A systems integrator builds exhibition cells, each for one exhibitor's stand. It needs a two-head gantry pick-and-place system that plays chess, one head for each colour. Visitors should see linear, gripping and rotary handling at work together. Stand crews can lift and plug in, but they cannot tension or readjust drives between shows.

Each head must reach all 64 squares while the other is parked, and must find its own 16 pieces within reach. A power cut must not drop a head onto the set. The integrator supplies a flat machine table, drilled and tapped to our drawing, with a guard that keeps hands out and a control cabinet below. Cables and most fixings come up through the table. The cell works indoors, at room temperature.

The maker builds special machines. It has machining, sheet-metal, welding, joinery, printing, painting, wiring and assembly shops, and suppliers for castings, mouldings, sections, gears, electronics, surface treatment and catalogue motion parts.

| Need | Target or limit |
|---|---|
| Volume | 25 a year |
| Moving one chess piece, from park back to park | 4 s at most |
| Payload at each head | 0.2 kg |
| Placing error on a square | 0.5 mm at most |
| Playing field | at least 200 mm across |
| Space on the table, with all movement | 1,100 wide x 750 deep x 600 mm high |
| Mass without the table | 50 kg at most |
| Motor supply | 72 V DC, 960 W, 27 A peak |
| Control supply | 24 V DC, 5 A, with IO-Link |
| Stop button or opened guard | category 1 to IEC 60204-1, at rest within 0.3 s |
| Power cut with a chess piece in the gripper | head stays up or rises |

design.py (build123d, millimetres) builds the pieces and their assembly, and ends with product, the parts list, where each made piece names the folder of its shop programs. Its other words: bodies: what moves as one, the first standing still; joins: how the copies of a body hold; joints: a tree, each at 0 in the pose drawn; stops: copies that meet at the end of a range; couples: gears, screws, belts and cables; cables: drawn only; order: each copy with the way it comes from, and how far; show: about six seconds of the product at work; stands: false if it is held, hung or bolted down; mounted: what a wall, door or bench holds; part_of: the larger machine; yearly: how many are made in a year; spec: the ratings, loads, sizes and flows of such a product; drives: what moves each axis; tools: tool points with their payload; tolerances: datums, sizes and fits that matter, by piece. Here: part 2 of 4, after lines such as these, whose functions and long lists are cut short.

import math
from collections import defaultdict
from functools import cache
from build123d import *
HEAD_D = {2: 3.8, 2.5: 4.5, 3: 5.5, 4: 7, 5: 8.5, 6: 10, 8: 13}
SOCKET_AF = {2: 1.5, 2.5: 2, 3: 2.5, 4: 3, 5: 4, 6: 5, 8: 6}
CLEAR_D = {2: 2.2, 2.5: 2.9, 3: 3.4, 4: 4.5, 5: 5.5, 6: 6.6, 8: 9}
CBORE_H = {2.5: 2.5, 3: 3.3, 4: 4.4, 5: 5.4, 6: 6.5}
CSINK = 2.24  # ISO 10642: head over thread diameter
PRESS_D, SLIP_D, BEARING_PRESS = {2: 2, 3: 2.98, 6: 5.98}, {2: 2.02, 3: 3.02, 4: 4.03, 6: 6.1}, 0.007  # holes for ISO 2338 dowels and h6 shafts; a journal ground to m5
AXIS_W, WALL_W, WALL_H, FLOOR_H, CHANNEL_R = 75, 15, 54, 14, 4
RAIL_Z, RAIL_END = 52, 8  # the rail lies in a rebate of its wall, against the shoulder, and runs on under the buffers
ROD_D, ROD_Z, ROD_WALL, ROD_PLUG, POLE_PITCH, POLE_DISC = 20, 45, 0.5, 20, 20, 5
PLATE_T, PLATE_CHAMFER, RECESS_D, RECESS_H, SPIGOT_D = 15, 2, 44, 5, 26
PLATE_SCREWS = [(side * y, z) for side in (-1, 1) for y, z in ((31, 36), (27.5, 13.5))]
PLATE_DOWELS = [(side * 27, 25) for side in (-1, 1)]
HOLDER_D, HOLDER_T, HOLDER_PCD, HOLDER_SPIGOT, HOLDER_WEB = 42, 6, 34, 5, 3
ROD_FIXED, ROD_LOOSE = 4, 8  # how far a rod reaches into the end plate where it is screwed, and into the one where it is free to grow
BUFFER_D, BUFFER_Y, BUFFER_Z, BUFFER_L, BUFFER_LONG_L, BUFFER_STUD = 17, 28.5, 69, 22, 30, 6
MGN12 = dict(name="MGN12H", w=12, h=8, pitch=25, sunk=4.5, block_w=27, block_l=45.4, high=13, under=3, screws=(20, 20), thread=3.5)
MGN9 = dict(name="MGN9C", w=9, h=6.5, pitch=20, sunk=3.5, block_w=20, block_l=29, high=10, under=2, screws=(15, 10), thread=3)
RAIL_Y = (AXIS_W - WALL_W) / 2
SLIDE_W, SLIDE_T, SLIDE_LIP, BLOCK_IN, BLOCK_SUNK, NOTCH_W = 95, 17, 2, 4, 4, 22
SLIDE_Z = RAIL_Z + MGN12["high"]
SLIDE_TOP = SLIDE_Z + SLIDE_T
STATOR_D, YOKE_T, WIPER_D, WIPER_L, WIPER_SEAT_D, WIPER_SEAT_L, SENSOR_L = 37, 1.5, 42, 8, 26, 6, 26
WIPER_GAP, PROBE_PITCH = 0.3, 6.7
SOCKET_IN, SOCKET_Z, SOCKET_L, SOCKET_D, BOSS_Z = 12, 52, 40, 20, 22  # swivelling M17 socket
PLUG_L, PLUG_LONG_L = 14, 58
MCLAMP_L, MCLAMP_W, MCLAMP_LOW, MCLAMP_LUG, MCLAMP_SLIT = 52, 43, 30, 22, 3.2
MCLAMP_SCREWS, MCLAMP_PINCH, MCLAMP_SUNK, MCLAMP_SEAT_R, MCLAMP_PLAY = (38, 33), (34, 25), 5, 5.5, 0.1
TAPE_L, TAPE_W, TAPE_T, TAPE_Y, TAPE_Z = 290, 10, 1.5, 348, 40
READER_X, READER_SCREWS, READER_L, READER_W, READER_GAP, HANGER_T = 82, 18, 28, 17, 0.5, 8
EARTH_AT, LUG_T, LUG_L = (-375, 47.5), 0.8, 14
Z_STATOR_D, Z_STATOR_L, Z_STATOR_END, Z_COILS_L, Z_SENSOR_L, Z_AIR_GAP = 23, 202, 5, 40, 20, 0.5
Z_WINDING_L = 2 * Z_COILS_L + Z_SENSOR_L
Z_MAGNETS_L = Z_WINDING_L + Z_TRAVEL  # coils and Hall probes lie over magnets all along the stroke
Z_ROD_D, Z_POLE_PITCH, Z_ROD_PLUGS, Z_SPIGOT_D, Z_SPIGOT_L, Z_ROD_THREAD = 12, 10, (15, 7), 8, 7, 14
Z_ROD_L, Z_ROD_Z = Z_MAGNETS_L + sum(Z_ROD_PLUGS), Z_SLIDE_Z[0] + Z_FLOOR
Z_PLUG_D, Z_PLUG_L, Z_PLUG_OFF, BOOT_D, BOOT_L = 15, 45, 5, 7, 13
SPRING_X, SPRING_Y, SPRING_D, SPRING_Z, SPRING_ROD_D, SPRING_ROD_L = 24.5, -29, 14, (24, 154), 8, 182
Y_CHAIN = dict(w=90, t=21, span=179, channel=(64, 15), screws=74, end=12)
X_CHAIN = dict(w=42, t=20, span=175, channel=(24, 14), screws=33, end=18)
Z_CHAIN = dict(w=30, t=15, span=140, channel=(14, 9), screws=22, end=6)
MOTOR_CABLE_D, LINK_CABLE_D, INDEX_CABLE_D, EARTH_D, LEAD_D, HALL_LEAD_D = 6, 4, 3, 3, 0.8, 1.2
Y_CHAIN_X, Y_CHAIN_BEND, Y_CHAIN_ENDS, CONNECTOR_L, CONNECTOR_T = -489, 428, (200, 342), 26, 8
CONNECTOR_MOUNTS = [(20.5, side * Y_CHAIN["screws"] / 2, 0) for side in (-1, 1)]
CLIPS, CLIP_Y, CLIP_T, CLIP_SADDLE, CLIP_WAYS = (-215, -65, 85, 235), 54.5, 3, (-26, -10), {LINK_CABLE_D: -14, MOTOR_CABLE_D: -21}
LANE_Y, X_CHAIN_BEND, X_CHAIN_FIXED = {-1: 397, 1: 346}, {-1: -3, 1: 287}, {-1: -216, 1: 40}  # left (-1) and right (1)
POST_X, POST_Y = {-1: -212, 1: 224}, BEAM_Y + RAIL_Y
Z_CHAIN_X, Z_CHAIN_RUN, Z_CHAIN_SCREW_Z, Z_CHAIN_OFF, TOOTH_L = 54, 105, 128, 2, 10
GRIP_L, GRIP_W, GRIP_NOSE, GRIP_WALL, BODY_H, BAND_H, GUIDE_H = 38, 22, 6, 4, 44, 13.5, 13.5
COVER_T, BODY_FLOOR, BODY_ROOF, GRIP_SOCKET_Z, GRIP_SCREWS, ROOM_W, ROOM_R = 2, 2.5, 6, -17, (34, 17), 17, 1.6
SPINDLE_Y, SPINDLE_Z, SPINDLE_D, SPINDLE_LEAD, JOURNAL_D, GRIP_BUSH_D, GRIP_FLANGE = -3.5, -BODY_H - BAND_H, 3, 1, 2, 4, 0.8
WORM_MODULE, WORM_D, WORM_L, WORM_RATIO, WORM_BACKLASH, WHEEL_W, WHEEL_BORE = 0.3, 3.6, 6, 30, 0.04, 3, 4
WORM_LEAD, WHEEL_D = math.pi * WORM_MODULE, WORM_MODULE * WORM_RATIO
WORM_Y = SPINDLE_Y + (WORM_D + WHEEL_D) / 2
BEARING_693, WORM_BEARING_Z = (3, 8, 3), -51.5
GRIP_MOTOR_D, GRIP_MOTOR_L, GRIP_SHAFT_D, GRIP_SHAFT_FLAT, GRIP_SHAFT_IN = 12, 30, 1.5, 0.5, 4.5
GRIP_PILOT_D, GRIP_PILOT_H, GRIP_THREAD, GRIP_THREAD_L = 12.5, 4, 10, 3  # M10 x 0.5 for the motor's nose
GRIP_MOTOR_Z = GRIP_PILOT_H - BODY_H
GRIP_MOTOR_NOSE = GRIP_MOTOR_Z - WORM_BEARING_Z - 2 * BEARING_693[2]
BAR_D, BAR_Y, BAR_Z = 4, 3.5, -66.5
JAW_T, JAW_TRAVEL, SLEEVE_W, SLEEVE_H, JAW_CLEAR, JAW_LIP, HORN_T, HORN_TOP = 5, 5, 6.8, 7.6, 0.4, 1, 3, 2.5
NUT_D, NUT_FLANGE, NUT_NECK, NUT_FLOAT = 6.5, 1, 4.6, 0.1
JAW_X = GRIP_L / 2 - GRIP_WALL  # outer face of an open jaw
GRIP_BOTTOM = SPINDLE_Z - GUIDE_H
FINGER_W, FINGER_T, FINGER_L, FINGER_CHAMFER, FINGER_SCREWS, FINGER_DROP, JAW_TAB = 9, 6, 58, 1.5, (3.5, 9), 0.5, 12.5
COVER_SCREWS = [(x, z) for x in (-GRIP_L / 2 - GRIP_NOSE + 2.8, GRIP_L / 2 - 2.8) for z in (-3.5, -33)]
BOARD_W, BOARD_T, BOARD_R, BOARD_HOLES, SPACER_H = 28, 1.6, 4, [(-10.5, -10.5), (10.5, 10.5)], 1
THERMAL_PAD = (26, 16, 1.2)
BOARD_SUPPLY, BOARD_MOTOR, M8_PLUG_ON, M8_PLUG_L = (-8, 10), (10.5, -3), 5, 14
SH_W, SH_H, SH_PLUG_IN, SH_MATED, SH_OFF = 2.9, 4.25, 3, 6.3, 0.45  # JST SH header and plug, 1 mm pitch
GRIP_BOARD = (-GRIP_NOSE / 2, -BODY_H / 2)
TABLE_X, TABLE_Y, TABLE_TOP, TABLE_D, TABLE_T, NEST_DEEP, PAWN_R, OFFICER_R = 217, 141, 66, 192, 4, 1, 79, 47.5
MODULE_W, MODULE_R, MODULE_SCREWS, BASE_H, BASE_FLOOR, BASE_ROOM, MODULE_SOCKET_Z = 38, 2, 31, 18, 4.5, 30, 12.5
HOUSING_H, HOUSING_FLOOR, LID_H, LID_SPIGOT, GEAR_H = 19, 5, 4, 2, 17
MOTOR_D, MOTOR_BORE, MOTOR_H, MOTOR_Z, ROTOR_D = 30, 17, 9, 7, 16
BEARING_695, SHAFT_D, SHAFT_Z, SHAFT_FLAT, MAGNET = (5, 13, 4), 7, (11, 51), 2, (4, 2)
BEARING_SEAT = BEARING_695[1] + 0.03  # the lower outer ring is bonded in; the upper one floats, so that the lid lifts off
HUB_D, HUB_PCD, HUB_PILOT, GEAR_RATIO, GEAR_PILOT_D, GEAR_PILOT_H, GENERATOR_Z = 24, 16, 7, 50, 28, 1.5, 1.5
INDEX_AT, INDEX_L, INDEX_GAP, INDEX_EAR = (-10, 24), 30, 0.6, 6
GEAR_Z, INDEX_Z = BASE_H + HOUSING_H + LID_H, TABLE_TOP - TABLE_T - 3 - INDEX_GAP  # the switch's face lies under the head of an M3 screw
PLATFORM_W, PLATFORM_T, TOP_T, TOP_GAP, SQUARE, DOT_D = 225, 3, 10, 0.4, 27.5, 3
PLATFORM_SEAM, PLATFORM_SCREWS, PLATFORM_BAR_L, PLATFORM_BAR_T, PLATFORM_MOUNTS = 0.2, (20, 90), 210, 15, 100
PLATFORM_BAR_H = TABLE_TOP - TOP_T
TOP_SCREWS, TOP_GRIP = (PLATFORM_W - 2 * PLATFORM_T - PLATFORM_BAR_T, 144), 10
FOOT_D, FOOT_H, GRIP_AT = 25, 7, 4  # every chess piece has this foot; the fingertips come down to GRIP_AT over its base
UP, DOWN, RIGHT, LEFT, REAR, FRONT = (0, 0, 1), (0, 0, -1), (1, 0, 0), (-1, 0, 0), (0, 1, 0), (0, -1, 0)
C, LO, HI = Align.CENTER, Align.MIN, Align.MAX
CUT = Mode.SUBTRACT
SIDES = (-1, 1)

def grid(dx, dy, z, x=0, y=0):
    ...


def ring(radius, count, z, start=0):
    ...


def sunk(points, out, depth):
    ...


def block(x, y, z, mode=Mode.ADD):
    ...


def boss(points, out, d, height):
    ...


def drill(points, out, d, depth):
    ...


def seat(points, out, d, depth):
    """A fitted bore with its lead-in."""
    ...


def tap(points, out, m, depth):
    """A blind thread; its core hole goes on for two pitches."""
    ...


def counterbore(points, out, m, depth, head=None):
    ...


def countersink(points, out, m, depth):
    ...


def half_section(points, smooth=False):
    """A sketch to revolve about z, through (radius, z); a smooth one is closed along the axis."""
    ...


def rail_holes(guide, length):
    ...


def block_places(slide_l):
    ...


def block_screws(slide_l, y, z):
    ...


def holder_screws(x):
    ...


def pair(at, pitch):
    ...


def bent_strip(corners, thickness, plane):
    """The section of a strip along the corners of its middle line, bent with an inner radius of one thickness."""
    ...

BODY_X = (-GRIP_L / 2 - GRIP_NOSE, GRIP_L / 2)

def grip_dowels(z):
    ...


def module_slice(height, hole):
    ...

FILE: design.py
@cache
def make_bearing_lid():
    """Its spigot centres it in the housing's bore, and its recess centres the gear on the bearing. The ear holds the index switch."""
    half, (x, y) = MODULE_W / 2, INDEX_AT
    with BuildPart() as part:
        with BuildSketch() as outline:
            Polygon((half, -half), (half, half), (x + INDEX_EAR, half), (x + INDEX_EAR, y + INDEX_EAR), (-half, y + INDEX_EAR), (-half, -half), align=None)
            inside, *corners = outline.vertices().sort_by_distance((x + INDEX_EAR, half))
            fillet(corners, MODULE_R)
            fillet(outline.vertices().sort_by_distance(inside)[0], 5.5)
        extrude(amount=LID_H)
        boss([(0, 0, 0)], DOWN, MOTOR_D - 0.04, LID_SPIGOT)
        drill(grid(MODULE_SCREWS, MODULE_SCREWS, LID_H), UP, CLEAR_D[3], LID_H)
        seat([(0, 0, LID_H)], UP, GEAR_PILOT_D, GEAR_PILOT_H + 0.2)
        seat([(0, 0, -LID_SPIGOT)], DOWN, BEARING_SEAT, LID_SPIGOT + LID_H)
        drill([(x, y, LID_H)], UP, 5, LID_H)  # M5 x 0.5
    return part.part


SHOULDERS = (BASE_H + HOUSING_FLOOR, BASE_H + HOUSING_H - LID_SPIGOT)


@cache
def make_rotor_shaft():
    """The flat at its top drives the wave generator, which stands on its end."""
    r, hub, c, (z0, z1), (s0, s1) = (BEARING_695[0] + BEARING_PRESS) / 2, SHAFT_D / 2 - 0.02, 0.3, SHAFT_Z, SHOULDERS
    with BuildPart() as part:
        revolve(half_section([(0, z0), (r - c, z0), (r, z0 + c), (r, s0), (hub - c, s0), (hub, s0 + c), (hub, s1 - c), (hub - c, s1), (r, s1),
                              (r, z1 - c), (r - c, z1), (0, z1)]), Axis.Z)
        block((SHAFT_FLAT, r), (-r, r), (GEAR_Z + GENERATOR_Z, z1), CUT)
    return part.part


def index_flag(z):
    """The head of a steel screw under the plate passes over the index switch."""
    return ring(math.hypot(*INDEX_AT), 1, z, 180)


@cache
def make_turntable_plate():
    with BuildPart() as part:
        Cylinder(TABLE_D / 2, TABLE_T, align=(C, C, LO))
        drill(ring(PAWN_R, 8, TABLE_T) + ring(OFFICER_R, 8, TABLE_T), UP, FOOT_D + 0.6, NEST_DEEP)
        drill([(0, 0, TABLE_T)], UP, HUB_PILOT, TABLE_T)
        countersink(ring(HUB_PCD / 2, 4, TABLE_T), UP, 3, TABLE_T)
        drill(index_flag(TABLE_T), UP, 3, TABLE_T)
    return part.part


def platform_screws(side, ends):
    return [(side * PLATFORM_W / 2, end * y, PLATFORM_BAR_H / 2) for end in ends for y in PLATFORM_SCREWS]


@cache
def make_platform_housing():
    """One half of the box's wall; the two meet in the middle of the sides."""
    middle, end = (PLATFORM_W - PLATFORM_T) / 2, -PLATFORM_SEAM / 2
    with BuildPart() as part:
        extrude(bent_strip([(-middle, end), (-middle, -middle), (middle, -middle), (middle, end)], PLATFORM_T, Plane.XY), TABLE_TOP, dir=UP)
        for side in SIDES:
            countersink(platform_screws(side, [-1]), (side, 0, 0), 3, PLATFORM_T)
    return part.part


@cache
def make_platform_bar():
    """Stands on the table inside each side, carries the top and joins the wall's halves, which bear on its -y face."""
    with BuildPart() as part:
        Box(PLATFORM_BAR_L, PLATFORM_BAR_T, PLATFORM_BAR_H, align=(C, C, LO))
        counterbore([(x, 0, 0) for x in pair(0, TOP_SCREWS[1])], DOWN, 4, PLATFORM_BAR_H, PLATFORM_BAR_H - TOP_GRIP)
        tap([(x, 0, 0) for x in pair(0, PLATFORM_MOUNTS)], DOWN, 5, 10)
        tap([(x, -PLATFORM_BAR_T / 2, z) for _, x, z in platform_screws(1, SIDES)], FRONT, 3, 8)
    return part.part


@cache
def make_platform_top():
    """A dimple marks the middle of each of the 64 squares."""
    width = PLATFORM_W - 2 * (PLATFORM_T + TOP_GAP)
    with BuildPart() as part:
        with BuildSketch():
            RectangleRounded(width, width, PLATFORM_T)
        extrude(amount=TOP_T)
        with Locations((0, 0, TOP_T)), GridLocations(SQUARE, SQUARE, 8, 8):
            Cone(0, DOT_D / 2, DOT_D / 2, align=(C, C, HI), mode=CUT)
        tap(grid(*TOP_SCREWS, 0), DOWN, 4, 7)
    return part.part


# ---- Chess pieces
def chessman(stem, *beads):
    """The common foot, a stem through (radius, z), and beads (radius, half height, z)."""
    with BuildPart() as part:
        Cylinder(FOOT_D / 2, FOOT_H, align=(C, C, LO))
        fillet(part.edges().filter_by(GeomType.CIRCLE), 0.8)
        revolve(half_section([(FOOT_D / 2 - 1, FOOT_H), *stem], smooth=True), Axis.Z)
        for radius, half, z in beads:
            with BuildSketch(Plane.XZ):
                with Locations((0, z)):
                    Ellipse(radius, half)
                split(bisect_by=Plane.YZ)
            revolve(axis=Axis.Z)
    return part.part


@cache
def make_pawn():
    return chessman([(10.5, 11), (6.5, 16), (4, 21), (3.2, 30)], (7.2, 2, 26), (5.5, 5.6, 34))


@cache
def make_bishop():
    return chessman([(10, 10), (10.3, 15), (8, 21), (5.5, 27), (4.5, 35)], (8.3, 2, 30), (7, 9, 40), (2.4, 2.5, 50))


@cache
def make_rook():
    with BuildPart() as part:
        add(chessman([(10.3, 11), (9.3, 17), (8, 27), (7.5, 37)]))
        revolve(half_section([(0, 36), (7, 36), (10.5, 40), (10.5, 47), (7, 47), (7, 43), (0, 43)]), Axis.Z)
        with Locations((0, 0, 44)), PolarLocations(9, 6):
            Box(6, 3.5, 3, align=(C, C, LO), mode=CUT)
    return part.part


@cache
def make_queen():
    with BuildPart() as part:
        add(chessman([(10, 10), (10.5, 16), (8, 23), (5.5, 32), (4.5, 44)], (8.5, 2, 38)))
        revolve(half_section([(0, 43), (4, 43), (7.5, 52), (7, 53), (3, 54.5), (0, 55)]), Axis.Z)
        with Locations((0, 0, 57)):
            Sphere(3)
    return part.part


@cache
def make_king():
    return chessman([(10, 10), (10.5, 16), (8.5, 23), (6, 32), (4.5, 43), (3, 54)], (8.7, 2, 37), (7, 3.5, 43), (5.3, 5.5, 56))


@cache
def make_knight():
    with BuildPart() as part:
        add(chessman([(10.5, 10), (10.3, 13), (9, 16)]))
        with BuildSketch(Plane.XZ) as head:
            Polygon((-6, 14), (6, 14), (6.5, 21), (1.5, 31), (9, 29), (11, 34), (2, 44), (0, 50), (-4, 44), (-9, 34), (-8.5, 23), align=None)
            fillet(head.vertices(), 1.5)
        extrude(amount=4.5, both=True)
        chamfer([e for f in part.faces().filter_by(Axis.Y) for e in f.edges() if e.bounding_box().min.Z > 20], 1)
    return part.part


# ---- Bought parts
def hex_socket(m, top, across):
    with BuildSketch(Plane.XY.offset(top)) as sketch:
        RegularPolygon(across / 2, 6, major_radius=False)
    extrude(sketch.sketch, -0.55 * m, mode=CUT)


@cache
def make_screw(m, length):
    """ISO 4762."""
    r, head, c = m / 2, HEAD_D[m] / 2, min(0.12 * m, 0.6)
    with BuildPart() as part:
        revolve(half_section([(0, -length), (r - c, -length), (r, c - length), (r, 0), (head, 0), (head, 0.9 * m), (head - 0.1 * m, m), (0, m)]), Axis.Z)
        hex_socket(m, m, SOCKET_AF[m])
    return part.part


@cache
def make_flat_screw(m, length):
    """ISO 10642."""
    r, head, c = m / 2, CSINK * m / 2, 0.1 * m
    with BuildPart() as part:
        revolve(half_section([(0, -length), (r - c, -length), (r, c - length), (r, r - head), (head, 0), (0, 0)]), Axis.Z)
        hex_socket(m, 0, 0.6 * m)
    return part.part


@cache
def make_dowel(d, length):
    with BuildPart() as part:
        Cylinder(d / 2, length, align=(C, C, LO))
        chamfer(part.edges().filter_by(GeomType.CIRCLE), d / 10)
    return part.part


@cache
def make_sleeve(bore, outside, length):
    """Washers, spacers, bushings, bearing rings and other plain rings."""
    with BuildPart() as part:
        Cylinder(outside / 2, length, align=(C, C, LO))
        Hole(bore / 2)
    return part.part


@cache
def make_magnet():
    with BuildPart() as part:
        Cylinder(MAGNET[0] / 2, MAGNET[1], align=(C, C, LO))
    return part.part


def rail_section(guide, play):
    with BuildSketch(Plane.YZ) as sketch:
        Rectangle(guide["w"] + 2 * play, guide["h"] + play, align=(C, LO))
        with Locations((0, 0.68 * guide["h"])), GridLocations(guide["w"] + 2 * play, 0, 2, 1):
            RegularPolygon(0.16 * guide["h"], 4, mode=CUT)
    return sketch.sketch


@cache
def make_rail(size, length):
    guide = MGN12 if size == 12 else MGN9
    with BuildPart() as part:
        extrude(rail_section(guide, 0), length / 2, both=True)
        holes = [(x, 0, guide["h"]) for x in rail_holes(guide, length)]
        drill(holes, UP, 3.5, guide["h"])
        drill(holes, UP, 6, guide["sunk"])
    return part.part


@cache
def make_guide_block(size):
    """A steel body between two end caps with seals."""
    guide = MGN12 if size == 12 else MGN9
    with BuildPart() as part:
        block(pair(0, 0.7 * guide["block_l"]), pair(0, guide["block_w"]), (guide["under"], guide["high"]))
        block(pair(0, guide["block_l"]), pair(0, guide["block_w"] - 0.6), (guide["under"], guide["high"] - 0.3))
        extrude(rail_section(guide, 0.05), guide["block_l"], both=True, mode=CUT)
        tap(grid(*guide["screws"][::-1], guide["high"]), UP, 3, guide["thread"])
    return part.part


@cache
def make_buffer(length):
    """A rubber barrel on an M4 stud; the long one stands on a hexagon spacer."""
    r, foot = BUFFER_D / 2, length - BUFFER_L
    with BuildPart() as part:
        revolve(half_section([(r - 2, foot), (r, foot + BUFFER_L / 2), (r - 3, length)], smooth=True), Axis.Z)
        if foot:
            with BuildSketch():
                RegularPolygon(5, 6, major_radius=False)
            extrude(amount=foot)
        boss([(0, 0, 0)], DOWN, 4, BUFFER_STUD)
    return part.part


@cache
def make_magnet_rod(length):
    """A thin stainless tube with a tapped plug in each end; it lies along z about its middle."""
    with BuildPart() as part:
        Cylinder(ROD_D / 2 - 0.02, length)
        chamfer(part.edges().filter_by(GeomType.CIRCLE), 0.5)
        Cylinder(ROD_D / 2 - ROD_WALL, length - 2 * ROD_PLUG, mode=CUT)
        for side in SIDES:
            drill([(0, 0, side * length / 2)], (0, 0, side), 8, ROD_PLUG - 4)
        Hole(1)
    return part.part


@cache
def make_z_rod():
    """Stands on the shoulder of its lower plug, whose tapped spigot centres it."""
    with BuildPart() as part:
        Cylinder(Z_ROD_D / 2 - 0.02, Z_ROD_L, align=(C, C, LO))
        boss([(0, 0, 0)], DOWN, Z_SPIGOT_D - 0.02, Z_SPIGOT_L)
        chamfer([part.edges().filter_by(GeomType.CIRCLE).sort_by(Axis.Z)[k] for k in (0, -1)], 0.5)
        drill([(0, 0, Z_ROD_PLUGS[0])], DOWN, Z_ROD_D - 2 * ROD_WALL, Z_MAGNETS_L)
        drill([(0, 0, -Z_SPIGOT_L)], DOWN, 5, Z_ROD_THREAD)
        Hole(1)
    return part.part


@cache
def make_magnet_stack(d, length, pitch):
    """Magnets with like poles facing, and an iron disc between each two."""
    r, disc = d / 2 - ROD_WALL, pitch * POLE_DISC / POLE_PITCH
    with BuildPart() as part:
        Cylinder(r - 0.6, length)
        count = int(length // pitch)
        boss([(0, 0, (k - count / 2) * pitch + disc / 2) for k in range(count)], UP, 2 * r - 0.1, pitch - disc)
    return part.part


@cache
def make_yoke(length):
    """The stator's iron tube, from its socket end (x = 0) toward -x."""
    with BuildPart() as part:
        boss([(0, 0, 0)], LEFT, STATOR_D, length)
        boss([(-SOCKET_IN, 0, 0)], UP, SOCKET_D - 2, BOSS_Z)
        drill([(0, 0, 0)], RIGHT, WIPER_SEAT_D, length)
        drill([(-WIPER_SEAT_L, 0, 0)], RIGHT, STATOR_D - 2 * YOKE_T, length - 2 * WIPER_SEAT_L)
        drill([(-SOCKET_IN, 0, BOSS_Z)], UP, 8, BOSS_Z)
    return part.part


@cache
def make_winding(bore, outside, length, pitch):
    """Ring coils of the three phases in turn, on a thin bobbin along z."""
    count = round(length / pitch)
    with BuildPart() as part:
        Cylinder(bore / 2 + 0.6, length, align=(C, C, LO))
        boss([(0, 0, k * length / count) for k in range(count)], UP, outside, length / count - 1)
        Hole(bore / 2)
    return part.part


def make_axis_winding(stator_l):
    return make_winding(ROD_D + 2, STATOR_D - 2 * YOKE_T - 0.1, stator_l - 2 * WIPER_SEAT_L - SENSOR_L, POLE_PITCH / 1.5)


@cache
def make_z_winding():
    """Two groups of coils, with the Hall probes between them."""
    bore = Z_ROD_D + 2 * Z_AIR_GAP
    with BuildPart() as part:
        add(make_sleeve(bore, bore + 1.2, Z_WINDING_L))
        with Locations((0, 0, 0), (0, 0, Z_COILS_L + Z_SENSOR_L)):
            add(make_winding(bore, Z_STATOR_D - 2.1, Z_COILS_L, Z_POLE_PITCH / 1.5))
    return part.part


@cache
def make_sensor_board(length, width):
    """Three Hall probes face the rod, 60 electrical degrees apart on the long axes and 120 on Z."""
    with BuildPart() as part:
        Box(length, width, 1, align=(LO, C, LO))
        with Locations((length / 2, 0, 0)), GridLocations(PROBE_PITCH, 0, 3, 1):
            Box(3, 3, 0.8, align=(C, C, HI))
    return part.part


@cache
def make_wiper():
    """Closes the stator round the rod, and runs clear of it: the rail alone carries the slide."""
    rim, spigot, bore = WIPER_D / 2, WIPER_SEAT_D / 2, ROD_D / 2 + WIPER_GAP
    with BuildPart() as part:
        revolve(half_section([(bore, -WIPER_SEAT_L), (spigot - 0.5, -WIPER_SEAT_L), (spigot, 0.5 - WIPER_SEAT_L), (spigot, 0), (rim, 0),
                              (rim, WIPER_L - 0.5), (rim - 0.5, WIPER_L), (bore, WIPER_L)]), Axis.Z)
    return part.part


@cache
def make_motor_socket():
    """M17 elbow; it swivels about z and opens toward +x."""
    with BuildPart() as part:
        boss([(0, 0, BOSS_Z)], UP, SOCKET_D - 4, SOCKET_Z - BOSS_Z)
        boss([(-SOCKET_D / 2, 0, SOCKET_Z)], RIGHT, SOCKET_D, SOCKET_L)
        fillet(part.edges().sort_by(Axis.X)[0], 5)
        boss([(SOCKET_L - SOCKET_D / 2, 0, SOCKET_Z)], RIGHT, 17, SOCKET_D / 2 + 8)
    return part.part


@cache
def make_motor_plug(length):
    """M17 x 1 plug with its coupling ring, and a cable gland on the long one."""
    r = SOCKET_D / 2 + 0.5
    with BuildPart() as part:
        Cylinder(r, length, align=(C, C, LO))
        chamfer(part.edges().filter_by(GeomType.CIRCLE), 1)
        for z in range(PLUG_L, length - 8, 12):
            with Locations((0, 0, z)):
                Torus(r, 0.8, mode=CUT)
        drill([(0, 0, 0)], DOWN, 17, 8)
    return part.part


@cache
def make_z_yoke():
    """The Z stator's tube, from its lower end up. It has no bushes: the rod is guided by the rail, and runs clear all round."""
    with BuildPart() as part:
        Cylinder(Z_STATOR_D / 2, Z_STATOR_L, align=(C, C, LO))
        chamfer(part.edges().filter_by(GeomType.CIRCLE), 0.5)
        drill([(0, 0, 0)], DOWN, Z_ROD_D + 2 * Z_AIR_GAP, Z_STATOR_L - 4)
        drill([(0, 0, Z_STATOR_END)], DOWN, Z_STATOR_D - 2, Z_WINDING_L)
        boss([(Z_PLUG_OFF, 0, Z_STATOR_L)], UP, 12, 8)
    return part.part


@cache
def make_z_plug():
    with BuildPart() as part:
        Cylinder(Z_PLUG_D / 2, Z_PLUG_L, align=(C, C, LO))
        chamfer(part.edges().sort_by(Axis.Z)[-1], 1.5)
        with Locations((0, 0, Z_PLUG_L - 11)):
            Torus(Z_PLUG_D / 2, 0.6, mode=CUT)
        drill([(0, 0, 0)], DOWN, 12, 8)
    return part.part


@cache
def make_spring_rod():
    with BuildPart() as part:
        add(make_dowel(SPRING_ROD_D, SPRING_ROD_L))
        drill([(0, 0, 0)], DOWN, 4, 10)
    return part.part


@cache
def make_scale_tape():
    with BuildPart() as part:
        Box(TAPE_L, TAPE_T, TAPE_W, align=(C, HI, C))
    return part.part


READER_Y = (SLIDE_W - AXIS_W) / 2 - TAPE_T - READER_GAP


@cache
def make_read_head():
    with BuildPart() as part:
        block(pair(0, READER_L), (READER_Y - READER_W, READER_Y), pair(TAPE_Z, TAPE_W))
        drill([(x, -HANGER_T / 2, TAPE_Z + TAPE_W / 2) for x in pair(0, READER_SCREWS)], UP, CLEAR_D[3], TAPE_W)
    return part.part


def chain(size, fixed, moving):
    """An enclosed cable chain, whose end brackets grip the cables. Its bend is centred over the origin; the fixed run (below) and the moving run go toward -x."""
    radius, t, (width, high) = size["span"] / 2, size["t"], size["channel"]
    with BuildPart() as part:
        for across, wall, mode in ((size["w"], 0, Mode.ADD), (width, (t - high) / 2, CUT)):
            with BuildSketch(Plane.XZ):
                with Locations((0, radius)):
                    Circle(radius - wall)
                    Circle(radius - t + wall, mode=CUT)
                    Rectangle(radius, 2 * radius, align=(HI, C), mode=CUT)
                for run, z in ((fixed, t / 2), (moving, 2 * radius - t / 2)):
                    with Locations((0, z)):
                        Rectangle(run, t - 2 * wall, align=(HI, C))
            extrude(amount=across / 2, both=True, mode=mode)
    return part.part


def chain_screws(size, run, z):
    return [(size["end"] - run, y, z) for y in pair(0, size["screws"])]


Y_RUNS = [Y_CHAIN_BEND - y for y in Y_CHAIN_ENDS]
X_RUNS = {side: (X_CHAIN_BEND[side] - X_CHAIN_FIXED[side], X_CHAIN_BEND[side] - POST_X[side] + X_CHAIN["end"]) for side in SIDES}
CHAIN_SUNK = {3: 3, 4: 6.5}


@cache
def make_y_chain():
    with BuildPart() as part:
        add(chain(Y_CHAIN, *Y_RUNS))
        block((-Y_RUNS[0], CONNECTOR_L - Y_RUNS[0]), pair(0, Y_CHAIN["w"]), (0, CONNECTOR_T), CUT)
        for run, z in zip(Y_RUNS, (Y_CHAIN["t"], Y_CHAIN["span"])):
            counterbore(chain_screws(Y_CHAIN, run, z), UP, 4, Y_CHAIN["t"], CHAIN_SUNK[4])
    return part.part


@cache
def make_x_chain(side):
    with BuildPart() as part:
        add(chain(X_CHAIN, *X_RUNS[side]))
        for run, z in zip(X_RUNS[side], (X_CHAIN["t"], X_CHAIN["span"])):
            counterbore(chain_screws(X_CHAIN, run, z), UP, 3, X_CHAIN["t"], CHAIN_SUNK[3])
    return part.part


@cache
def make_z_chain():
    """Each end has three teeth to tie the cable to."""
    with BuildPart() as part:
        add(chain(Z_CHAIN, Z_CHAIN_RUN, Z_CHAIN_RUN))
        for z, out in ((0, DOWN), (Z_CHAIN["span"], UP)):
            counterbore(chain_screws(Z_CHAIN, Z_CHAIN_RUN, z), out, 3, Z_CHAIN["t"], CHAIN_SUNK[3])
        for z in (Z_CHAIN["t"] - 2.5, Z_CHAIN["span"] - 2.5):
            for y in (-8, 0, 8):
                block((-Z_CHAIN_RUN - TOOTH_L, -Z_CHAIN_RUN), pair(y, 4), (z, z + 2))
                block((-Z_CHAIN_RUN - TOOTH_L, 2 - Z_CHAIN_RUN - TOOTH_L), pair(y, 6.5), (z, z + 2))
    return part.part


@cache
def make_base_connector():
    """Closes the Y chain's fixed end; the cabinet's plug and two M4 screws come up to it through the table."""
    width, high = Y_CHAIN["channel"]
    with BuildPart() as part:
        block((0, CONNECTOR_L), pair(0, Y_CHAIN["w"]), (0, CONNECTOR_T))
        block((0, CONNECTOR_L), pair(0, width - 0.4), (0, (Y_CHAIN["t"] + high) / 2 - 0.2))
        block((5, CONNECTOR_L - 5), pair(0, width - 10), (0, 10), CUT)
        drill(chain_screws(Y_CHAIN, 0, 0) + CONNECTOR_MOUNTS, DOWN, 4, CONNECTOR_T)
    return part.part


@cache
def make_cable_clip():
    """Holds two cables against the face z = 0 above it."""
    with BuildPart() as part:
        block(pair(0, 10), (CLIP_SADDLE[0], 5), (-CLIP_T, 0))
        block(pair(0, 10), CLIP_SADDLE, (-8, 0))
        with BuildSketch(Plane.YZ):
            for d, y in CLIP_WAYS.items():
                with Locations((y, 0)):
                    SlotOverall(2 * d + 0.2, d + 0.2, rotation=90)
        extrude(amount=5, both=True, mode=CUT)
        drill([(0, 0, 0)], UP, CLEAR_D[3], CLIP_T)
    return part.part


@cache
def make_earth_lug():
    """Its barrel points along y."""
    with BuildPart() as part:
        Cylinder(5, LUG_T, align=(C, C, LO))
        block(pair(0, 4), (0, LUG_L), (0, LUG_T))
        boss([(0, LUG_L, 2.4)], FRONT, 4.6, 7)
        drill([(0, LUG_L, 2.4)], REAR, EARTH_D + 0.1, 5)
        drill([(0, 0, LUG_T)], UP, 5.3, LUG_T)
    return part.part


@cache
def make_m8_socket():
    with BuildPart() as part:
        with BuildSketch():
            RegularPolygon(5, 6, major_radius=False)
        extrude(amount=4)
        boss([(0, 0, -4)], UP, 8, 14)
    return part.part


@cache
def make_m8_plug():
    with BuildPart() as part:
        revolve(half_section([(4, 0), (4.8, 0), (4.8, 7), (4, 8), (3, M8_PLUG_L), (0, M8_PLUG_L), (0, M8_PLUG_ON), (4, M8_PLUG_ON)]), Axis.Z)
    return part.part


@cache
def make_thermal_pad():
    """The board squeezes it to the height of its spacers, and gives its heat through it to the case."""
    with BuildPart() as part:
        Box(*THERMAL_PAD, align=(C, C, LO))
    return part.part


@cache
def make_header(poles):
    """JST SH, upright; its poles lie along x, and its mouth lies to one side, so that the plug fits one way only."""
    with BuildPart() as part:
        block(pair(0, poles + 2), pair(SH_OFF, SH_W), (0, SH_H))
        block(pair(0, poles + 0.8), pair(SH_OFF + 0.2, SH_W - 1.2), (SH_H - SH_PLUG_IN, SH_H), CUT)
    return part.part


@cache
def make_header_plug(poles):
    with BuildPart() as part:
        block(pair(0, poles + 1), pair(SH_OFF, SH_W - 0.1), (SH_H, SH_MATED))
        block(pair(0, poles + 0.82), pair(SH_OFF + 0.2, SH_W - 1.18), (SH_H - SH_PLUG_IN + 0.2, SH_H))
    return part.part


@cache
def make_index_switch():
    """Its sensing face lies on z = 0."""
    with BuildPart() as part:
        Cylinder(2.5, INDEX_L, align=(C, C, HI))
        chamfer(part.edges().filter_by(GeomType.CIRCLE), 0.3)
    return part.part


@cache
def make_thin_nut():
    """ISO 4035 M5 x 0.5."""
    with BuildPart() as part:
        with BuildSketch():
            RegularPolygon(4, 6, major_radius=False)
            Circle(2.5, mode=CUT)
        extrude(amount=2.5)
    return part.part


@cache
def make_gripper_motor():
    """Its nose points down from z = 0: a thread, and a pilot that enters the seat of the worm's bearings."""
    with BuildPart() as part:
        Cylinder(GRIP_MOTOR_D / 2, GRIP_MOTOR_L, align=(C, C, LO))
        boss([(0, 0, 0)], DOWN, GRIP_THREAD, GRIP_THREAD_L)
        boss([(0, 0, 0)], DOWN, BEARING_693[1] - 0.02, GRIP_MOTOR_NOSE)
        drill([(0, 0, -GRIP_MOTOR_NOSE)], DOWN, BEARING_693[1] - 1.5, 1)
        drill([(0, 0, 24)], UP, 6.2, 21.1)
        drill([(0, 0, 3)], UP, GRIP_SHAFT_D + 0.06, 3 + GRIP_MOTOR_NOSE)
    return part.part


def flatted_shaft(play):
    with BuildSketch() as section:
        Circle(GRIP_SHAFT_D / 2 + play)
        with Locations((GRIP_SHAFT_FLAT + play, 0)):
            Rectangle(GRIP_SHAFT_D, 2 * GRIP_SHAFT_D, align=(LO, C), mode=CUT)
    return section.sketch


@cache
def make_gripper_rotor():
    end = 0.5 - GRIP_MOTOR_NOSE
    with BuildPart() as part:
        boss([(0, 0, 3)], UP, 6, 20.9)
        boss([(0, 0, end)], UP, GRIP_SHAFT_D, 3 - end)
        extrude(Plane.XY.offset(end) * flatted_shaft(0), -GRIP_SHAFT_IN)
    return part.part


@cache
def make_worm():
    """Right-handed, with one start; the mesh lies at z = 0. Its own journal takes the thrust, and the motor's flatted shaft slides in its end."""
    tip, root, shoulder = WORM_D / 2 + WORM_MODULE, WORM_D / 2 - 1.25 * WORM_MODULE, WORM_BEARING_Z - SPINDLE_Z
    top, start = shoulder + 2 * BEARING_693[2], 0.75 * WORM_LEAD
    gap = lambda r: WORM_LEAD / 4 + WORM_BACKLASH / 2 + (r - WORM_D / 2) * math.tan(math.radians(20))
    groove = half_section([(r, start + side * gap(r)) for r, side in ((root, -1), (tip + 0.1, -1), (tip + 0.1, 1), (root, 1))])
    with BuildPart() as turn:
        with BuildLine() as helix:
            Helix(WORM_LEAD, WORM_LEAD, WORM_D / 2, center=(0, 0, start))
        sweep(groove, helix.line, is_frenet=True)
    with BuildPart() as part:
        Cylinder(tip, WORM_L, rotation=(0, 0, 45))
        for k in range(-5, 3):
            add(Pos(0, 0, k * WORM_LEAD) * turn.part, mode=CUT)
        boss([(0, 0, WORM_L / 2)], UP, 2 * tip + 0.2, shoulder - WORM_L / 2)
        boss([(0, 0, shoulder)], UP, BEARING_693[0] + BEARING_PRESS, top - shoulder)
        extrude(Plane.XY.offset(top) * flatted_shaft(0.02), -GRIP_SHAFT_IN, mode=CUT)
    return part.part


@cache
def make_worm_wheel():
    """Involute teeth, slanted by the worm's lead angle; half way up, a gap faces +x."""
    pressure, pitch_r, twist = math.radians(20), WHEEL_D / 2, math.degrees(2 * WHEEL_W * WORM_MODULE / WORM_D / WHEEL_D)
    base, root = pitch_r * math.cos(pressure), pitch_r - 1.25 * WORM_MODULE
    involute = lambda angle: math.tan(angle) - angle
    half = lambda r: (WORM_LEAD - 2 * WORM_BACKLASH) / (2 * WHEEL_D) + involute(pressure) - involute(math.acos(base / max(r, base)))
    root_to_tip = (root - 0.1, base, pitch_r, pitch_r + WORM_MODULE)
    lower, upper = ([(r * math.cos(half(r)), side * r * math.sin(half(r))) for r in root_to_tip] for side in SIDES)
    with BuildSketch() as tooth:
        with BuildLine():
            Polyline(lower[1], lower[0], upper[0], upper[1])
            ThreePointArc(*upper[1:])
            Line(upper[-1], lower[-1])
            ThreePointArc(*lower[1:])
        make_face()
    with BuildSketch() as section:
        Circle(root)
        with PolarLocations(0, WORM_RATIO, 180 / WORM_RATIO - twist / 2):
            add(tooth.sketch)
    with BuildPart() as part:
        add(Solid.extrude_linear_with_rotation(section.face(), (0, 0, 0), (0, 0, WHEEL_W), twist))
        seat([(0, 0, 0)], DOWN, WHEEL_BORE, WHEEL_W)
    return part.part


@cache
def make_spindle():
    """Right-hand thread on one half, left-hand on the other. The wheel is pressed on between them, up to a collar."""
    with BuildPart() as part:
        Cylinder(SPINDLE_D / 2, 2 * (JAW_X - GRIP_FLANGE - 0.05))
        Cylinder(JOURNAL_D / 2 - 0.02, GRIP_L - 1)
        Cylinder(WHEEL_BORE / 2 + 0.01, WHEEL_W)
        boss([(0, 0, -WHEEL_W / 2)], DOWN, WHEEL_BORE + 1.5, 1)
    return part.part


@cache
def make_spindle_nut():
    """Its flatted neck floats in a jaw's fork, which is open toward +y."""
    neck = HORN_T + 0.04
    with BuildPart() as part:
        with BuildSketch():
            Circle(NUT_NECK / 2)
            Rectangle(NUT_NECK, NUT_NECK / 2 - 0.1, align=(C, LO))
        extrude(amount=neck / 2, both=True)
        for side in SIDES:
            boss([(0, 0, side * neck / 2)], (0, 0, side), NUT_D, NUT_FLANGE)
        Hole(SPINDLE_D / 2 + 0.03)
    return part.part


@cache
def make_spindle_bush():
    with BuildPart() as part:
        Cylinder(GRIP_BUSH_D / 2, GRIP_WALL, align=(C, C, LO))
        boss([(0, 0, 0)], DOWN, 5.6, GRIP_FLANGE)
        Hole(JOURNAL_D / 2)
    return part.part


@cache
def make_table_stator():
    """Nine slots, with their windings."""
    with BuildPart() as part:
        add(make_sleeve(MOTOR_BORE, MOTOR_D - 0.04, MOTOR_H))
        drill(ring((MOTOR_D + MOTOR_BORE) / 4 - 0.5, 9, MOTOR_H, 10), UP, 3, MOTOR_H)
    return part.part


GEAR_CUP_D, GEAR_BEARING_Z = 27, 11


@cache
def make_gear_case():
    """Circular spline, with its pilot, and the outer ring of the crossed-roller output bearing."""
    with BuildPart() as part:
        add(module_slice(GEAR_H, CLEAR_D[3]))
        boss([(0, 0, 0)], DOWN, GEAR_PILOT_D - 0.02, GEAR_PILOT_H)
        drill(grid(MODULE_SCREWS, MODULE_SCREWS, GEAR_H), UP, 6, 3.5)
        drill([(0, 0, GEAR_H)], UP, HUB_D + 0.1, GEAR_H + GEAR_PILOT_H)
        drill([(0, 0, GEAR_BEARING_Z + 3.05)], UP, GEAR_CUP_D + 3.1, 3.1)
    return part.part


@cache
def make_gear_output():
    """Flexspline cup, bearing ring and output flange."""
    top = TABLE_TOP - TABLE_T - GEAR_Z
    with BuildPart() as part:
        boss([(0, 0, 1)], UP, HUB_D, top - 1)
        boss([(0, 0, GEAR_BEARING_Z)], UP, GEAR_CUP_D + 3, 3)
        boss([(0, 0, top)], UP, HUB_PILOT - 0.04, TABLE_T - 0.5)
        drill([(0, 0, 1)], DOWN, HUB_D - 1, GEAR_BEARING_Z)
        drill(ring(HUB_PCD / 2, 4, top), UP, 3, 7)
    return part.part


@cache
def make_wave_generator():
    with BuildPart() as part:
        with BuildSketch():
            Circle(BEARING_695[0] / 2 + 0.02)
            with Locations((SHAFT_FLAT + 0.02, 0)):
                Rectangle(2, 6, align=(LO, C), mode=CUT)
        hole = extrude(amount=8, mode=Mode.PRIVATE)
        Cylinder(5, 8, align=(C, C, LO))
        Cylinder(HUB_D / 2 - 0.6, 4, align=(C, C, LO))
        add(hole, mode=CUT)
    return part.part


# ---- Where each copy lies, which body carries it, and in which order it is fitted
places, bodies, cable_ends = defaultdict(list), defaultdict(list, frame=[]), {}
joins, joints, stops, couples, drives, tools, mounted = ([] for _ in range(7))
HAND = {-1: "left", 1: "right"}


def facing(at, out, x_dir=None):
    return Location(Plane(at, x_dir=x_dir, z_dir=out))

class Bench:
    """Steps of assembly, given in a frame of their own. What is put is named, placed, and booked to a body."""

    def __init__(self, frame=Location(), body="frame", steps=None):
        self.frame, self.body, self.steps = frame, body, [] if steps is None else steps

    def within(self, place=Location(), body=None):
        return Bench(self.frame * place, body or self.body, self.steps)

    def aside(self, place=Location(), body=None):
        return Bench(self.frame * place, body or self.body)

    def point(self, at):
        return [round(v, 3) for v in (self.frame * Pos(at)).position]

    def way(self, direction):
        return [round(v, 5) for v in (self.frame * Pos(direction)).position - self.frame.position]

    def copy(self, name, place=Location(), body=None):
        places[name].append(self.frame * place)
        bodies[body or self.body].append(copy := f"{name}-{len(places[name])}")
        return copy

    def step(self, copies, way=UP, travel=30):
        self.steps.append({"put": copies, "from": self.way(way), "travel": travel} if self.steps else {"put": copies})
        return copies

    def put(self, name, place=Location(), way=UP, travel=30):
        return self.step([self.copy(name, place)], way, travel)[0]

    def several(self, name, points, out, travel=30):
        return self.step([self.copy(name, facing(p, out)) for p in points], out, travel)

    def screw(self, m, length, points, out, head=0, kind="Screw"):
        return self.several(f"{kind} M{m}x{length}", sunk(points, out, head), out, length + head + 1)

    def flat_screw(self, m, length, points, out):
        return self.screw(m, length, points, out, kind="Flat screw")

    def dowels(self, d, length, points, out, depth, host):
        """Pressed so deep into their host."""
        joins.extend([pin, host, "press"] for pin in self.several(f"Dowel {d}x{length}", sunk(points, out, depth), out, depth + 2))

    def fit(self, name, group, way=UP, travel=30, **screwed):
        self.steps.append({"group": name, "steps": group.steps})
        self.step(["@" + name], way, travel)
        self.steps[-1].update(screwed)


def slide_joint(name, parent, bench, at, axis, travel):
    joints.append({"name": name, "type": "slide", "on": parent, "moves": name, "at": bench.point(at), "axis": bench.way(axis), "range": list(travel)})


def hinge_joint(name, parent, bench, at, axis):
    joints.append({"name": name, "type": "hinge", "on": parent, "moves": name, "at": bench.point(at), "axis": bench.way(axis)})


def rolls_with(joint, chain_):
    """A cable chain is screwed to both bodies of its axis."""
    next(j for j in joints if j["name"] == joint)["flexes"] = chain_


def stop(joint, at, *between):
    stops.append({"joint": joint, "at": at, "between": list(between)})


def carriage(bench, kind, slide_l, stator_l, rail_y, swivel):
    """A slide on its two blocks, with the stator clamped under it. Returns the slide, the yoke and the socket's place."""
    plate = bench.put(f"{kind} slide", Pos(0, 0, SLIDE_Z))
    bench.step([bench.copy(f"{kind} guide block", Pos(x, rail_y, RAIL_Z)) for x in block_places(slide_l)], DOWN, 10)
    bench.screw(3, 16, block_screws(slide_l, rail_y, SLIDE_TOP), UP, BLOCK_SUNK)
    clamp = bench.put("Motor clamp", Pos(0, 0, ROD_Z), DOWN, 20)
    bench.screw(4, 14, grid(*MCLAMP_SCREWS, SLIDE_TOP), UP, CBORE_H[4])
    motor, elbow = bench.within(Pos(slide_l / 2, 0, ROD_Z)), Pos(-SOCKET_IN, 0, 0) * Rot(0, 0, swivel)
    yoke, *_ = motor.step([motor.copy(f"{kind} motor yoke"), motor.copy(f"{kind} motor winding", facing((WIPER_SEAT_L - stator_l, 0, 0), RIGHT)),
                           motor.copy(f"{kind} motor sensor board", Pos(-WIPER_SEAT_L - SENSOR_L, 0, 13)), motor.copy(f"{kind} motor socket", elbow)], RIGHT, stator_l + 5)
    bench.screw(4, 20, [(x, -MCLAMP_LUG / 2, ROD_Z - MCLAMP_PINCH[1]) for x in pair(0, MCLAMP_PINCH[0])], FRONT)
    joins.append([clamp, yoke, "clamp"])
    for x, out in ((0, RIGHT), (-stator_l, LEFT)):
        motor.put(f"{kind} motor wiper", facing((x, 0, 0), out), out, 10)
    return plate, yoke, motor.within(elbow)


def gantry_axis(bench, kind, name, length, rail_l, slide_l, stator_l, buffer, loose, slides):
    """One axis with its slides, each given as (body, place along the axis, the way that its socket end points, swivel of the socket).
    The rod is screwed fast at one end, and only centred at the loose one."""
    made = {"profile": bench.put(f"{kind} profile"), "slides": [], "buffers": {}}
    bench.put(f"{kind} rail", Pos(0, -RAIL_Y, RAIL_Z))
    bench.screw(3, 10, [(x, -RAIL_Y, RAIL_Z + MGN12["h"]) for x in rail_holes(MGN12, rail_l)], UP, MGN12["sunk"])
    for body, x, way, swivel in slides:
        group = bench.aside(Pos(x, 0, 0) * Rot(0, 0, 90 - 90 * way), body)
        made["slides"].append(carriage(group, kind, slide_l, stator_l, -way * RAIL_Y, swivel))
        bench.fit(f"{name} carriage {len(made['slides'])}", group, (way, 0, 0), (length + slide_l) / 2 - way * x + 30)
    along = facing((loose * (ROD_LOOSE - ROD_FIXED) / 2, 0, ROD_Z), RIGHT)
    made["rod"], _ = bench.step([bench.copy(f"{kind} magnet rod", along), bench.copy(f"{kind} magnet stack", along)], RIGHT, length + PLATE_T)
    for side in (-loose, loose):
        end = bench.within(Pos(side * length / 2, 0, 0) * Rot(0, 0, 90 - 90 * side))
        end.put("Rod sleeve" if side == loose else "Rod holder", facing((HOLDER_T, 0, ROD_Z), RIGHT, UP), RIGHT, 15)
        if side != loose:
            end.screw(8, 16, [(ROD_FIXED + HOLDER_WEB, 0, ROD_Z)], RIGHT)
        plate = end.aside()
        host = plate.put("End plate")
        plate.dowels(3, 10, [(0, y, z) for y, z in PLATE_DOWELS], LEFT, 6, host)
        made["buffers"][side] = plate.several(buffer, [(0, y, BUFFER_Z) for y in (-BUFFER_Y, BUFFER_Y)], LEFT, 10)
        end.fit(f"{name} end {side + 2}", plate, RIGHT, 50)
        end.screw(5, 20, [(PLATE_T, y, z) for y, z in PLATE_SCREWS], RIGHT, CBORE_H[5])
        end.screw(4, 10, holder_screws(PLATE_T), RIGHT, RECESS_H)
    return made


def clamp_axis(bench, along):
    """Clamp blocks on both sides of an axis."""
    fitted = []
    for side in SIDES:
        edge = bench.within(Pos(0, side * AXIS_W / 2, 0) * Rot(0, 0, 90 + 90 * side))
        spots = [-side * x for x in along]
        fitted += edge.step([edge.copy("Clamp block", Pos(x, 0, 0)) for x in spots], FRONT, 10)
    return fitted


def bearing(bench, name, z, body, way):
    return bench.step([bench.copy(f"{name} inner ring", Pos(0, 0, z)), bench.copy(f"{name} outer ring", Pos(0, 0, z), body)], way, 20)


HEADERS = {"Supply": Pos(*BOARD_SUPPLY, BOARD_T), "Motor": Pos(*BOARD_MOTOR, BOARD_T) * Rot(0, 0, 270)}


def controller(bench, case, screw_l):
    """The board, whose underside lies on z = 0, with its two headers. Returns them."""
    joins.append([bench.put("Thermal pad", Pos(0, 0, -SPACER_H), UP, 22), case, "glue"])
    bench.several("Board spacer", [(x, y, -SPACER_H) for x, y in BOARD_HOLES], UP, 22)
    card = bench.aside()
    board = card.put("Controller board")
    headers = card.step([card.copy(f"{name} header", at) for name, at in HEADERS.items()], UP, 5)
    joins.extend([header, board, "solder"] for header in headers)
    bench.fit(f"controller {len(places['Controller board'])}", card, UP, 22)
    bench.screw(2, screw_l, [(x, y, BOARD_T) for x, y in BOARD_HOLES], UP)
    return headers


def plug_in(bench, headers):
    plugs = bench.step([bench.copy(f"{name} lead plug", at) for name, at in HEADERS.items()], UP, 15)
    joins.extend([plug, header, "press"] for plug, header in zip(plugs, headers))


def gripper(bench, side):
    """Motor, worm, wheel, spindle, nuts, jaws."""
    z, grip, follower, spindle, rotor = bench.body, *(f"{n} {HAND[side]}" for n in ("jaw", "second jaw", "spindle", "gripper rotor"))
    guide = bench.put("Gripper guide")
    jaws = {end: bench.within(body=body).put(name, Rot(0, 0, 90 - 90 * end), DOWN, 20) for end, body, name in zip(SIDES, (grip, follower), ("First jaw", "Second jaw"))}
    bars = bench.several("Guide bar", [(-GRIP_L / 2, y, BAR_Z) for y in (-BAR_Y, BAR_Y)], RIGHT, GRIP_L + 1)
    bench.dowels(2, 6, grip_dowels(SPINDLE_Z), UP, 3, guide)
    train, nuts = bench.aside(Pos(0, SPINDLE_Y, SPINDLE_Z), spindle), {}
    screw = train.put("Spindle", Rot(0, 90, 0))
    wheel = train.put("Worm wheel", facing((-WHEEL_W / 2, 0, 0), RIGHT, REAR), RIGHT, GRIP_L / 2 + WHEEL_W)
    for end, body in zip(SIDES, (grip, follower)):
        out = (end, 0, 0)
        nuts[end] = train.within(body=body).put("Spindle nut", facing((end * (JAW_X - JAW_T + HORN_T / 2), 0, 0), RIGHT, REAR), out, 15)
        train.within(body=z).put("Spindle bush", facing((end * JAW_X, 0, 0), out), out, 8)
    bench.fit(f"gear train {HAND[side]}", train, UP, 15)
    bench.put("Gripper band", travel=15)
    shaft = bench.aside(Pos(0, WORM_Y, 0), rotor)
    worm = shaft.put("Worm", Pos(0, 0, SPINDLE_Z))
    rings = [bearing(shaft, "Worm bearing", WORM_BEARING_Z + k * BEARING_693[2], z, UP)[0] for k in range(2)]
    bench.fit(f"worm {HAND[side]}", shaft, UP, 24, lead=round(WORM_LEAD, 4), at=shaft.point((0, 0, SPINDLE_Z)))
    drive = Pos(0, WORM_Y, GRIP_MOTOR_Z)
    case, armature = bench.step([bench.copy("Gripper motor", drive), bench.copy("Gripper motor rotor", drive, rotor)], UP, 15)
    shell, board = bench.aside(), facing((GRIP_BOARD[0], BODY_FLOOR - GRIP_W / 2 + SPACER_H, GRIP_BOARD[1]), REAR, RIGHT)
    housing = shell.put("Gripper body")
    headers = controller(shell.within(board), housing, 5)
    shell.several("M8 socket", [(BODY_X[0], 0, GRIP_SOCKET_Z)], LEFT, 6)
    bench.fit(f"gripper body {HAND[side]}", shell, UP, GRIP_MOTOR_L + GRIP_PILOT_H + 2)
    bench.screw(2, 30, grid(*GRIP_SCREWS, GRIP_BOTTOM), DOWN)
    plug_in(bench.within(board), headers)
    bench.put("Gripper cover", facing((0, GRIP_W / 2 - COVER_T, 0), REAR, RIGHT), REAR, 5)
    bench.flat_screw(2, 6, [(x, GRIP_W / 2, h) for x, h in COVER_SCREWS], REAR)
    for end, body in zip(SIDES, (grip, follower)):
        tab = bench.within(Pos(end * JAW_X, 0, GRIP_BOTTOM) * Rot(0, 0, 90 - 90 * end), body)
        tab.put("Finger", way=RIGHT, travel=10)
        tab.screw(2.5, 8, [(FINGER_T, 0, -h) for h in FINGER_SCREWS], RIGHT, CBORE_H[2.5])
    joins.extend([[wheel, screw, "press"], *([inner, worm, "press"] for inner in rings), *([bar, guide, "glue"] for bar in bars)])
    slide_joint(grip, z, bench, (-JAW_X, -BAR_Y, BAR_Z), RIGHT, (0, JAW_TRAVEL))
    slide_joint(follower, z, bench, (JAW_X, BAR_Y, BAR_Z), LEFT, (0, JAW_TRAVEL))
    hinge_joint(spindle, z, bench, (0, SPINDLE_Y, SPINDLE_Z), RIGHT)
    hinge_joint(rotor, z, bench, (0, WORM_Y, WORM_BEARING_Z), UP)
    for body, end in zip((grip, follower), SIDES):
        stop(body, 0, jaws[end], guide)
        stop(body, JAW_TRAVEL, jaws[end], guide)
    couples.extend([{"follows": spindle, "drive": grip, "ratio": -360 / SPINDLE_LEAD, "between": [screw, nuts[-1]], "unit": True},
                    {"follows": follower, "drive": spindle, "ratio": -SPINDLE_LEAD / 360, "between": [nuts[1], screw], "unit": True},
                    {"follows": rotor, "drive": spindle, "ratio": -WORM_RATIO, "between": [worm, wheel], "unit": True}])
    # 30 N at a fingertip asks 58 N of its nut, 46 mN m of the spindle and 2.9 mN m of the motor
    drives.append({"joint": grip, "by": [case, armature], "rated": 30, "peak": 57, "speed": 7})
    tools.append({"on": housing, "at": bench.point((0, 0, GRIP_BOTTOM - FINGER_L)), "payload_kg": 0.2})
